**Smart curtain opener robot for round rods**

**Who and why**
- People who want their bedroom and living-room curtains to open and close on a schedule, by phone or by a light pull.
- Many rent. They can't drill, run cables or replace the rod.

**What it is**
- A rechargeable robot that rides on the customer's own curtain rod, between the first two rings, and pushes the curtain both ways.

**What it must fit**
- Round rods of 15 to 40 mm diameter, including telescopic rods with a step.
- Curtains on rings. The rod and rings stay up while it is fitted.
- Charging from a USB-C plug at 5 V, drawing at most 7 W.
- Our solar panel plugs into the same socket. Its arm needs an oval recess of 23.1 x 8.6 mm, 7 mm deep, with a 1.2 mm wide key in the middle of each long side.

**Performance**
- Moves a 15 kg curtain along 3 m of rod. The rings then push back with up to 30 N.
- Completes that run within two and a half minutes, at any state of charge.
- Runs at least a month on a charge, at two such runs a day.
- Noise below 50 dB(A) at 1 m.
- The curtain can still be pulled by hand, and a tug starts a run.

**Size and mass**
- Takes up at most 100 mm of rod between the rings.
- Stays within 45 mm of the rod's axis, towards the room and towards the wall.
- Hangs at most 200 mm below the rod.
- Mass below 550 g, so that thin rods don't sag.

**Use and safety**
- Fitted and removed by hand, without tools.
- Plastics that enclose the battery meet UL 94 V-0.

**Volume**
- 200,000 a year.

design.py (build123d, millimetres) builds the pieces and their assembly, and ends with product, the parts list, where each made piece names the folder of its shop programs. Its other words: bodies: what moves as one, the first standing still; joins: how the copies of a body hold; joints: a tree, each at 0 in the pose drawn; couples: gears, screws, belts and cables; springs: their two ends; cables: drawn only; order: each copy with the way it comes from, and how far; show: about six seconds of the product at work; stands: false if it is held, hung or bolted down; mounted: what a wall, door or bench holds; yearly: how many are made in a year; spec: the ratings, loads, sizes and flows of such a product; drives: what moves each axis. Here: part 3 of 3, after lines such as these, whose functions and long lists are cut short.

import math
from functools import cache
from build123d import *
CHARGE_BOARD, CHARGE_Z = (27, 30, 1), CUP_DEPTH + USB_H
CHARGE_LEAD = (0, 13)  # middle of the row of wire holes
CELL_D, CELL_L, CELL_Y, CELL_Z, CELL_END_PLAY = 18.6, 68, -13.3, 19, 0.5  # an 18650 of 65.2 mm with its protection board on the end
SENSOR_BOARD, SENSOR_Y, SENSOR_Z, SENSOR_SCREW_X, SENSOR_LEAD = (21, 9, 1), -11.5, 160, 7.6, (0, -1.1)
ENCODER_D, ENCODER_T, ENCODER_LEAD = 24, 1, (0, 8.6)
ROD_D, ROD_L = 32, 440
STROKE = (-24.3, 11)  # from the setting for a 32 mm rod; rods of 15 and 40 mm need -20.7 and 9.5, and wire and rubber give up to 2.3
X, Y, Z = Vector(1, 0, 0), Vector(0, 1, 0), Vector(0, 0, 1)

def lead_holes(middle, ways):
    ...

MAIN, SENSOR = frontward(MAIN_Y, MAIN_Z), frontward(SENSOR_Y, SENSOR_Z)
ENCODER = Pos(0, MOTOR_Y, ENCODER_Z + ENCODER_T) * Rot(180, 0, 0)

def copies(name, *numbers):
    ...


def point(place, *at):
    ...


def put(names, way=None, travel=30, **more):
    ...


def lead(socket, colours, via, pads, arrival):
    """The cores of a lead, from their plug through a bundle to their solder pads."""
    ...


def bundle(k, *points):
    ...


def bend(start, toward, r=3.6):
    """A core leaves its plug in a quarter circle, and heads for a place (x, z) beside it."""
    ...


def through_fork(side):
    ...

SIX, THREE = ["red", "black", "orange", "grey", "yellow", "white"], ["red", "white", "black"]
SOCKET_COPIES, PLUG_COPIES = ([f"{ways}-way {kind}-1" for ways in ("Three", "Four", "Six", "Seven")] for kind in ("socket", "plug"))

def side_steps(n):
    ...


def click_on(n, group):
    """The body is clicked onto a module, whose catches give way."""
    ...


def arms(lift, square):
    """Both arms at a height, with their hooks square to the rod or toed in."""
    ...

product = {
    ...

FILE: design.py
    # Rails: VBUS 5 V 1 A from the USB-C socket to the charger; VBAT 3.0 to 4.2 V, 2 A from the cell through its protection and a resettable fuse; 3.3 V 50 mA from the regulator on the main board.
    # Cell lead: VBAT, thermistor, ground. Motor lead: both outputs of the MOSFET bridge (2 A), and 3.3 V, ground and the two signals of the encoder.
    # The encoder draws 3 uA and is always on: its first edge wakes the controller, which so counts a pull by hand and starts a run at a tug.
    # Charging lead: VBAT, ground, thermistor, charge state, lamp and reset, in a seven-way plug. Sensor lead: 3.3 V, signal and ground of the switch that finds the rod's marker magnets, in a four-way plug.
    # Those magnets are an accessory that the user may stick on the rod, and the light sensor is in the optional solar panel; both are left out
    # There is no brake and no stop button: the controller shorts the winding through the bridge, and switches the bridge off on a fault.
    "cables": [
        *lead("cell", THREE, lambda k, a, b: [*bend(a, (b.X, 90)), (b.X, -17, 91.8)], [[k - 7.9, CELL_Y - 1, CELL_Z + CELL_L] for k in range(3)], -Z),
        *lead("motor", SIX, lambda k, a, b: [*bend(a, (10.6, 93)), *bundle(k, (11.2, -15, 90), (13.6, -5.5, 80), *through_fork(1), (14.2, 0.6, 61), (13.2, -0.5, 50)), (b.X / 2 + 6, -0.4, 45 + k * 0.3), b - Z * 4],
              [point(ENCODER, x, y, ENCODER_T) for x, y in lead_holes(ENCODER_LEAD, 6)], Z),
        *lead("charge", SIX, lambda k, a, b: [*bend(a, (-10.6, 97), 4), (0.3 * a.X - 7.6, -20, 98), *bundle(k, (-11.2, -15.5, 91), (-13.6, -5.5, 80), *through_fork(-1), (-13.4, 1, 44), (-10.5, 6, 27)), (b.X * 0.7 - 2.5, 12, 20)],
              [[x, y, CHARGE_Z + CHARGE_BOARD[2]] for x, y in lead_holes(CHARGE_LEAD, 6)], -Z),
        *lead("sensor", THREE, lambda k, a, b: [*bend(a, (a.X + 5, 150)), (9.5 + k, -18.6, 151), (8.5 + k / 2, k - 17.8, 158), (b.X + 3.2, k - 17.6, b.Z + 0.8)],
              [point(SENSOR, x, y, SENSOR_BOARD[2]) for x, y in lead_holes(SENSOR_LEAD, 3)], Y),
    ],
    "order": [
        # Leads are soldered to their boards, and their ends clipped, before the boards go in
        {"group": "motor", "steps": [put(["Motor-1", "Motor rotor-1"]), put("Motor plate-1", Z, 15), put(copies("Motor screw", 1, 2), Z, 15), put("Bevel pinion-1", Z, 12),
                                     put("Encoder washer-1", -Z, 12), put("Encoder board-1", -Z, 12), put(["Encoder ring-1", "Encoder hub-1"], -Z, 10)]},
        {"group": "tyre", "steps": [put("Wheel hub-1"), put("Tyre-1", -Y, 15)]},
        {"group": "wheel", "steps": [put("Wheel shaft-1"), put("Wheel gear-1", -Y, 25), put("@tyre", -Y, 20),
                                     *(put([f"Wheel bearing inner-{n}", f"Wheel bearing outer-{n}"], way, 8) for n, way in ((1, -Y), (2, Y)))]},
        {"group": "main board", "steps": [put("Main board-1"), put(SOCKET_COPIES, -Y, 10)]},
        {"group": "drive", "steps": [
            put("Rear frame-1"), put(["Bevel pin-1", "Gear pin-1", "Gear pin-2", "Idler pin-1"], -Y, 20),
            *(put(name, -Y, 35) for name in ("Bevel wheel-1", "@motor", "Idler-1", "Third gear-1", "Second gear-1", "@wheel", "Front frame-1")),
            put(copies("Frame screw", 1, 2, 3, 4), -Y, 35), put("@main board", -Y), put("Sensor board-1", -Y), put(copies("Board screw", 1, 2, 3, 4), -Y),
            put(["Mount-1", "Upper mount-1"], Y, 10), put(["Mount-2", "Upper mount-2"], -Y, 10), put("Cell pad-3", -Y)]},
        {"group": "charging board", "steps": [put("Charging board-1"), put("USB socket-1", -Z, 10)]},
        {"group": "cup", "steps": [put("Socket cup-1"), put("@charging board", Z, 15), put(copies("Board screw", 5, 6), Z, 10)]},
        {"group": "front", "steps": [put("Front shell-1"), put(copies("Shell nut", 1, 2, 3, 4), Y), put(copies("Cell pad", 1, 2), Y)]},
        {"group": "body", "steps": [
            put("Rear shell-1"), put("Light pipe-1", path=[[0, 0, 10], [0, -30, 0]]), put("@cup", -Y, 45), put("@drive", -Y, 50), put("Cell-1", -Y, 30),
            put(PLUG_COPIES, -Y, 15), put("@front", -Y, 40),
            put(copies("Shell screw", 1, 2), X, 12), put(copies("Shell screw", 3, 4), -X, 12)]},
        *side_steps(1), *side_steps(2),
        {"group": "body with one module", "steps": click_on(1, "@body")}, *click_on(2, "@body with one module"), put("Curtain rod-1", X, ROD_L),
    ],
    "show": [{"move": arms(STROKE[1], True), "seconds": 0.6}, {"move": arms(0, True), "seconds": 0.5}, {"move": {"wheel": -500}, "seconds": 1.4},
             {"move": {"wheel": 500}, "seconds": 2.8}, {"move": {"wheel": 0}, "seconds": 1.4}],
    "stands": False,
    "mounted": ["Curtain rod-1"],
    "spec": {"grams": 503, "volts": 5, "watts": 7,
             # The rings of a 15 kg curtain push back on the leading hook
             "loads": [{"on": "Hook-1", "newtons": 30, "way": [-1, 0, 0]}, {"joint": "wheel", "newton_metres": 0.64}]},
}
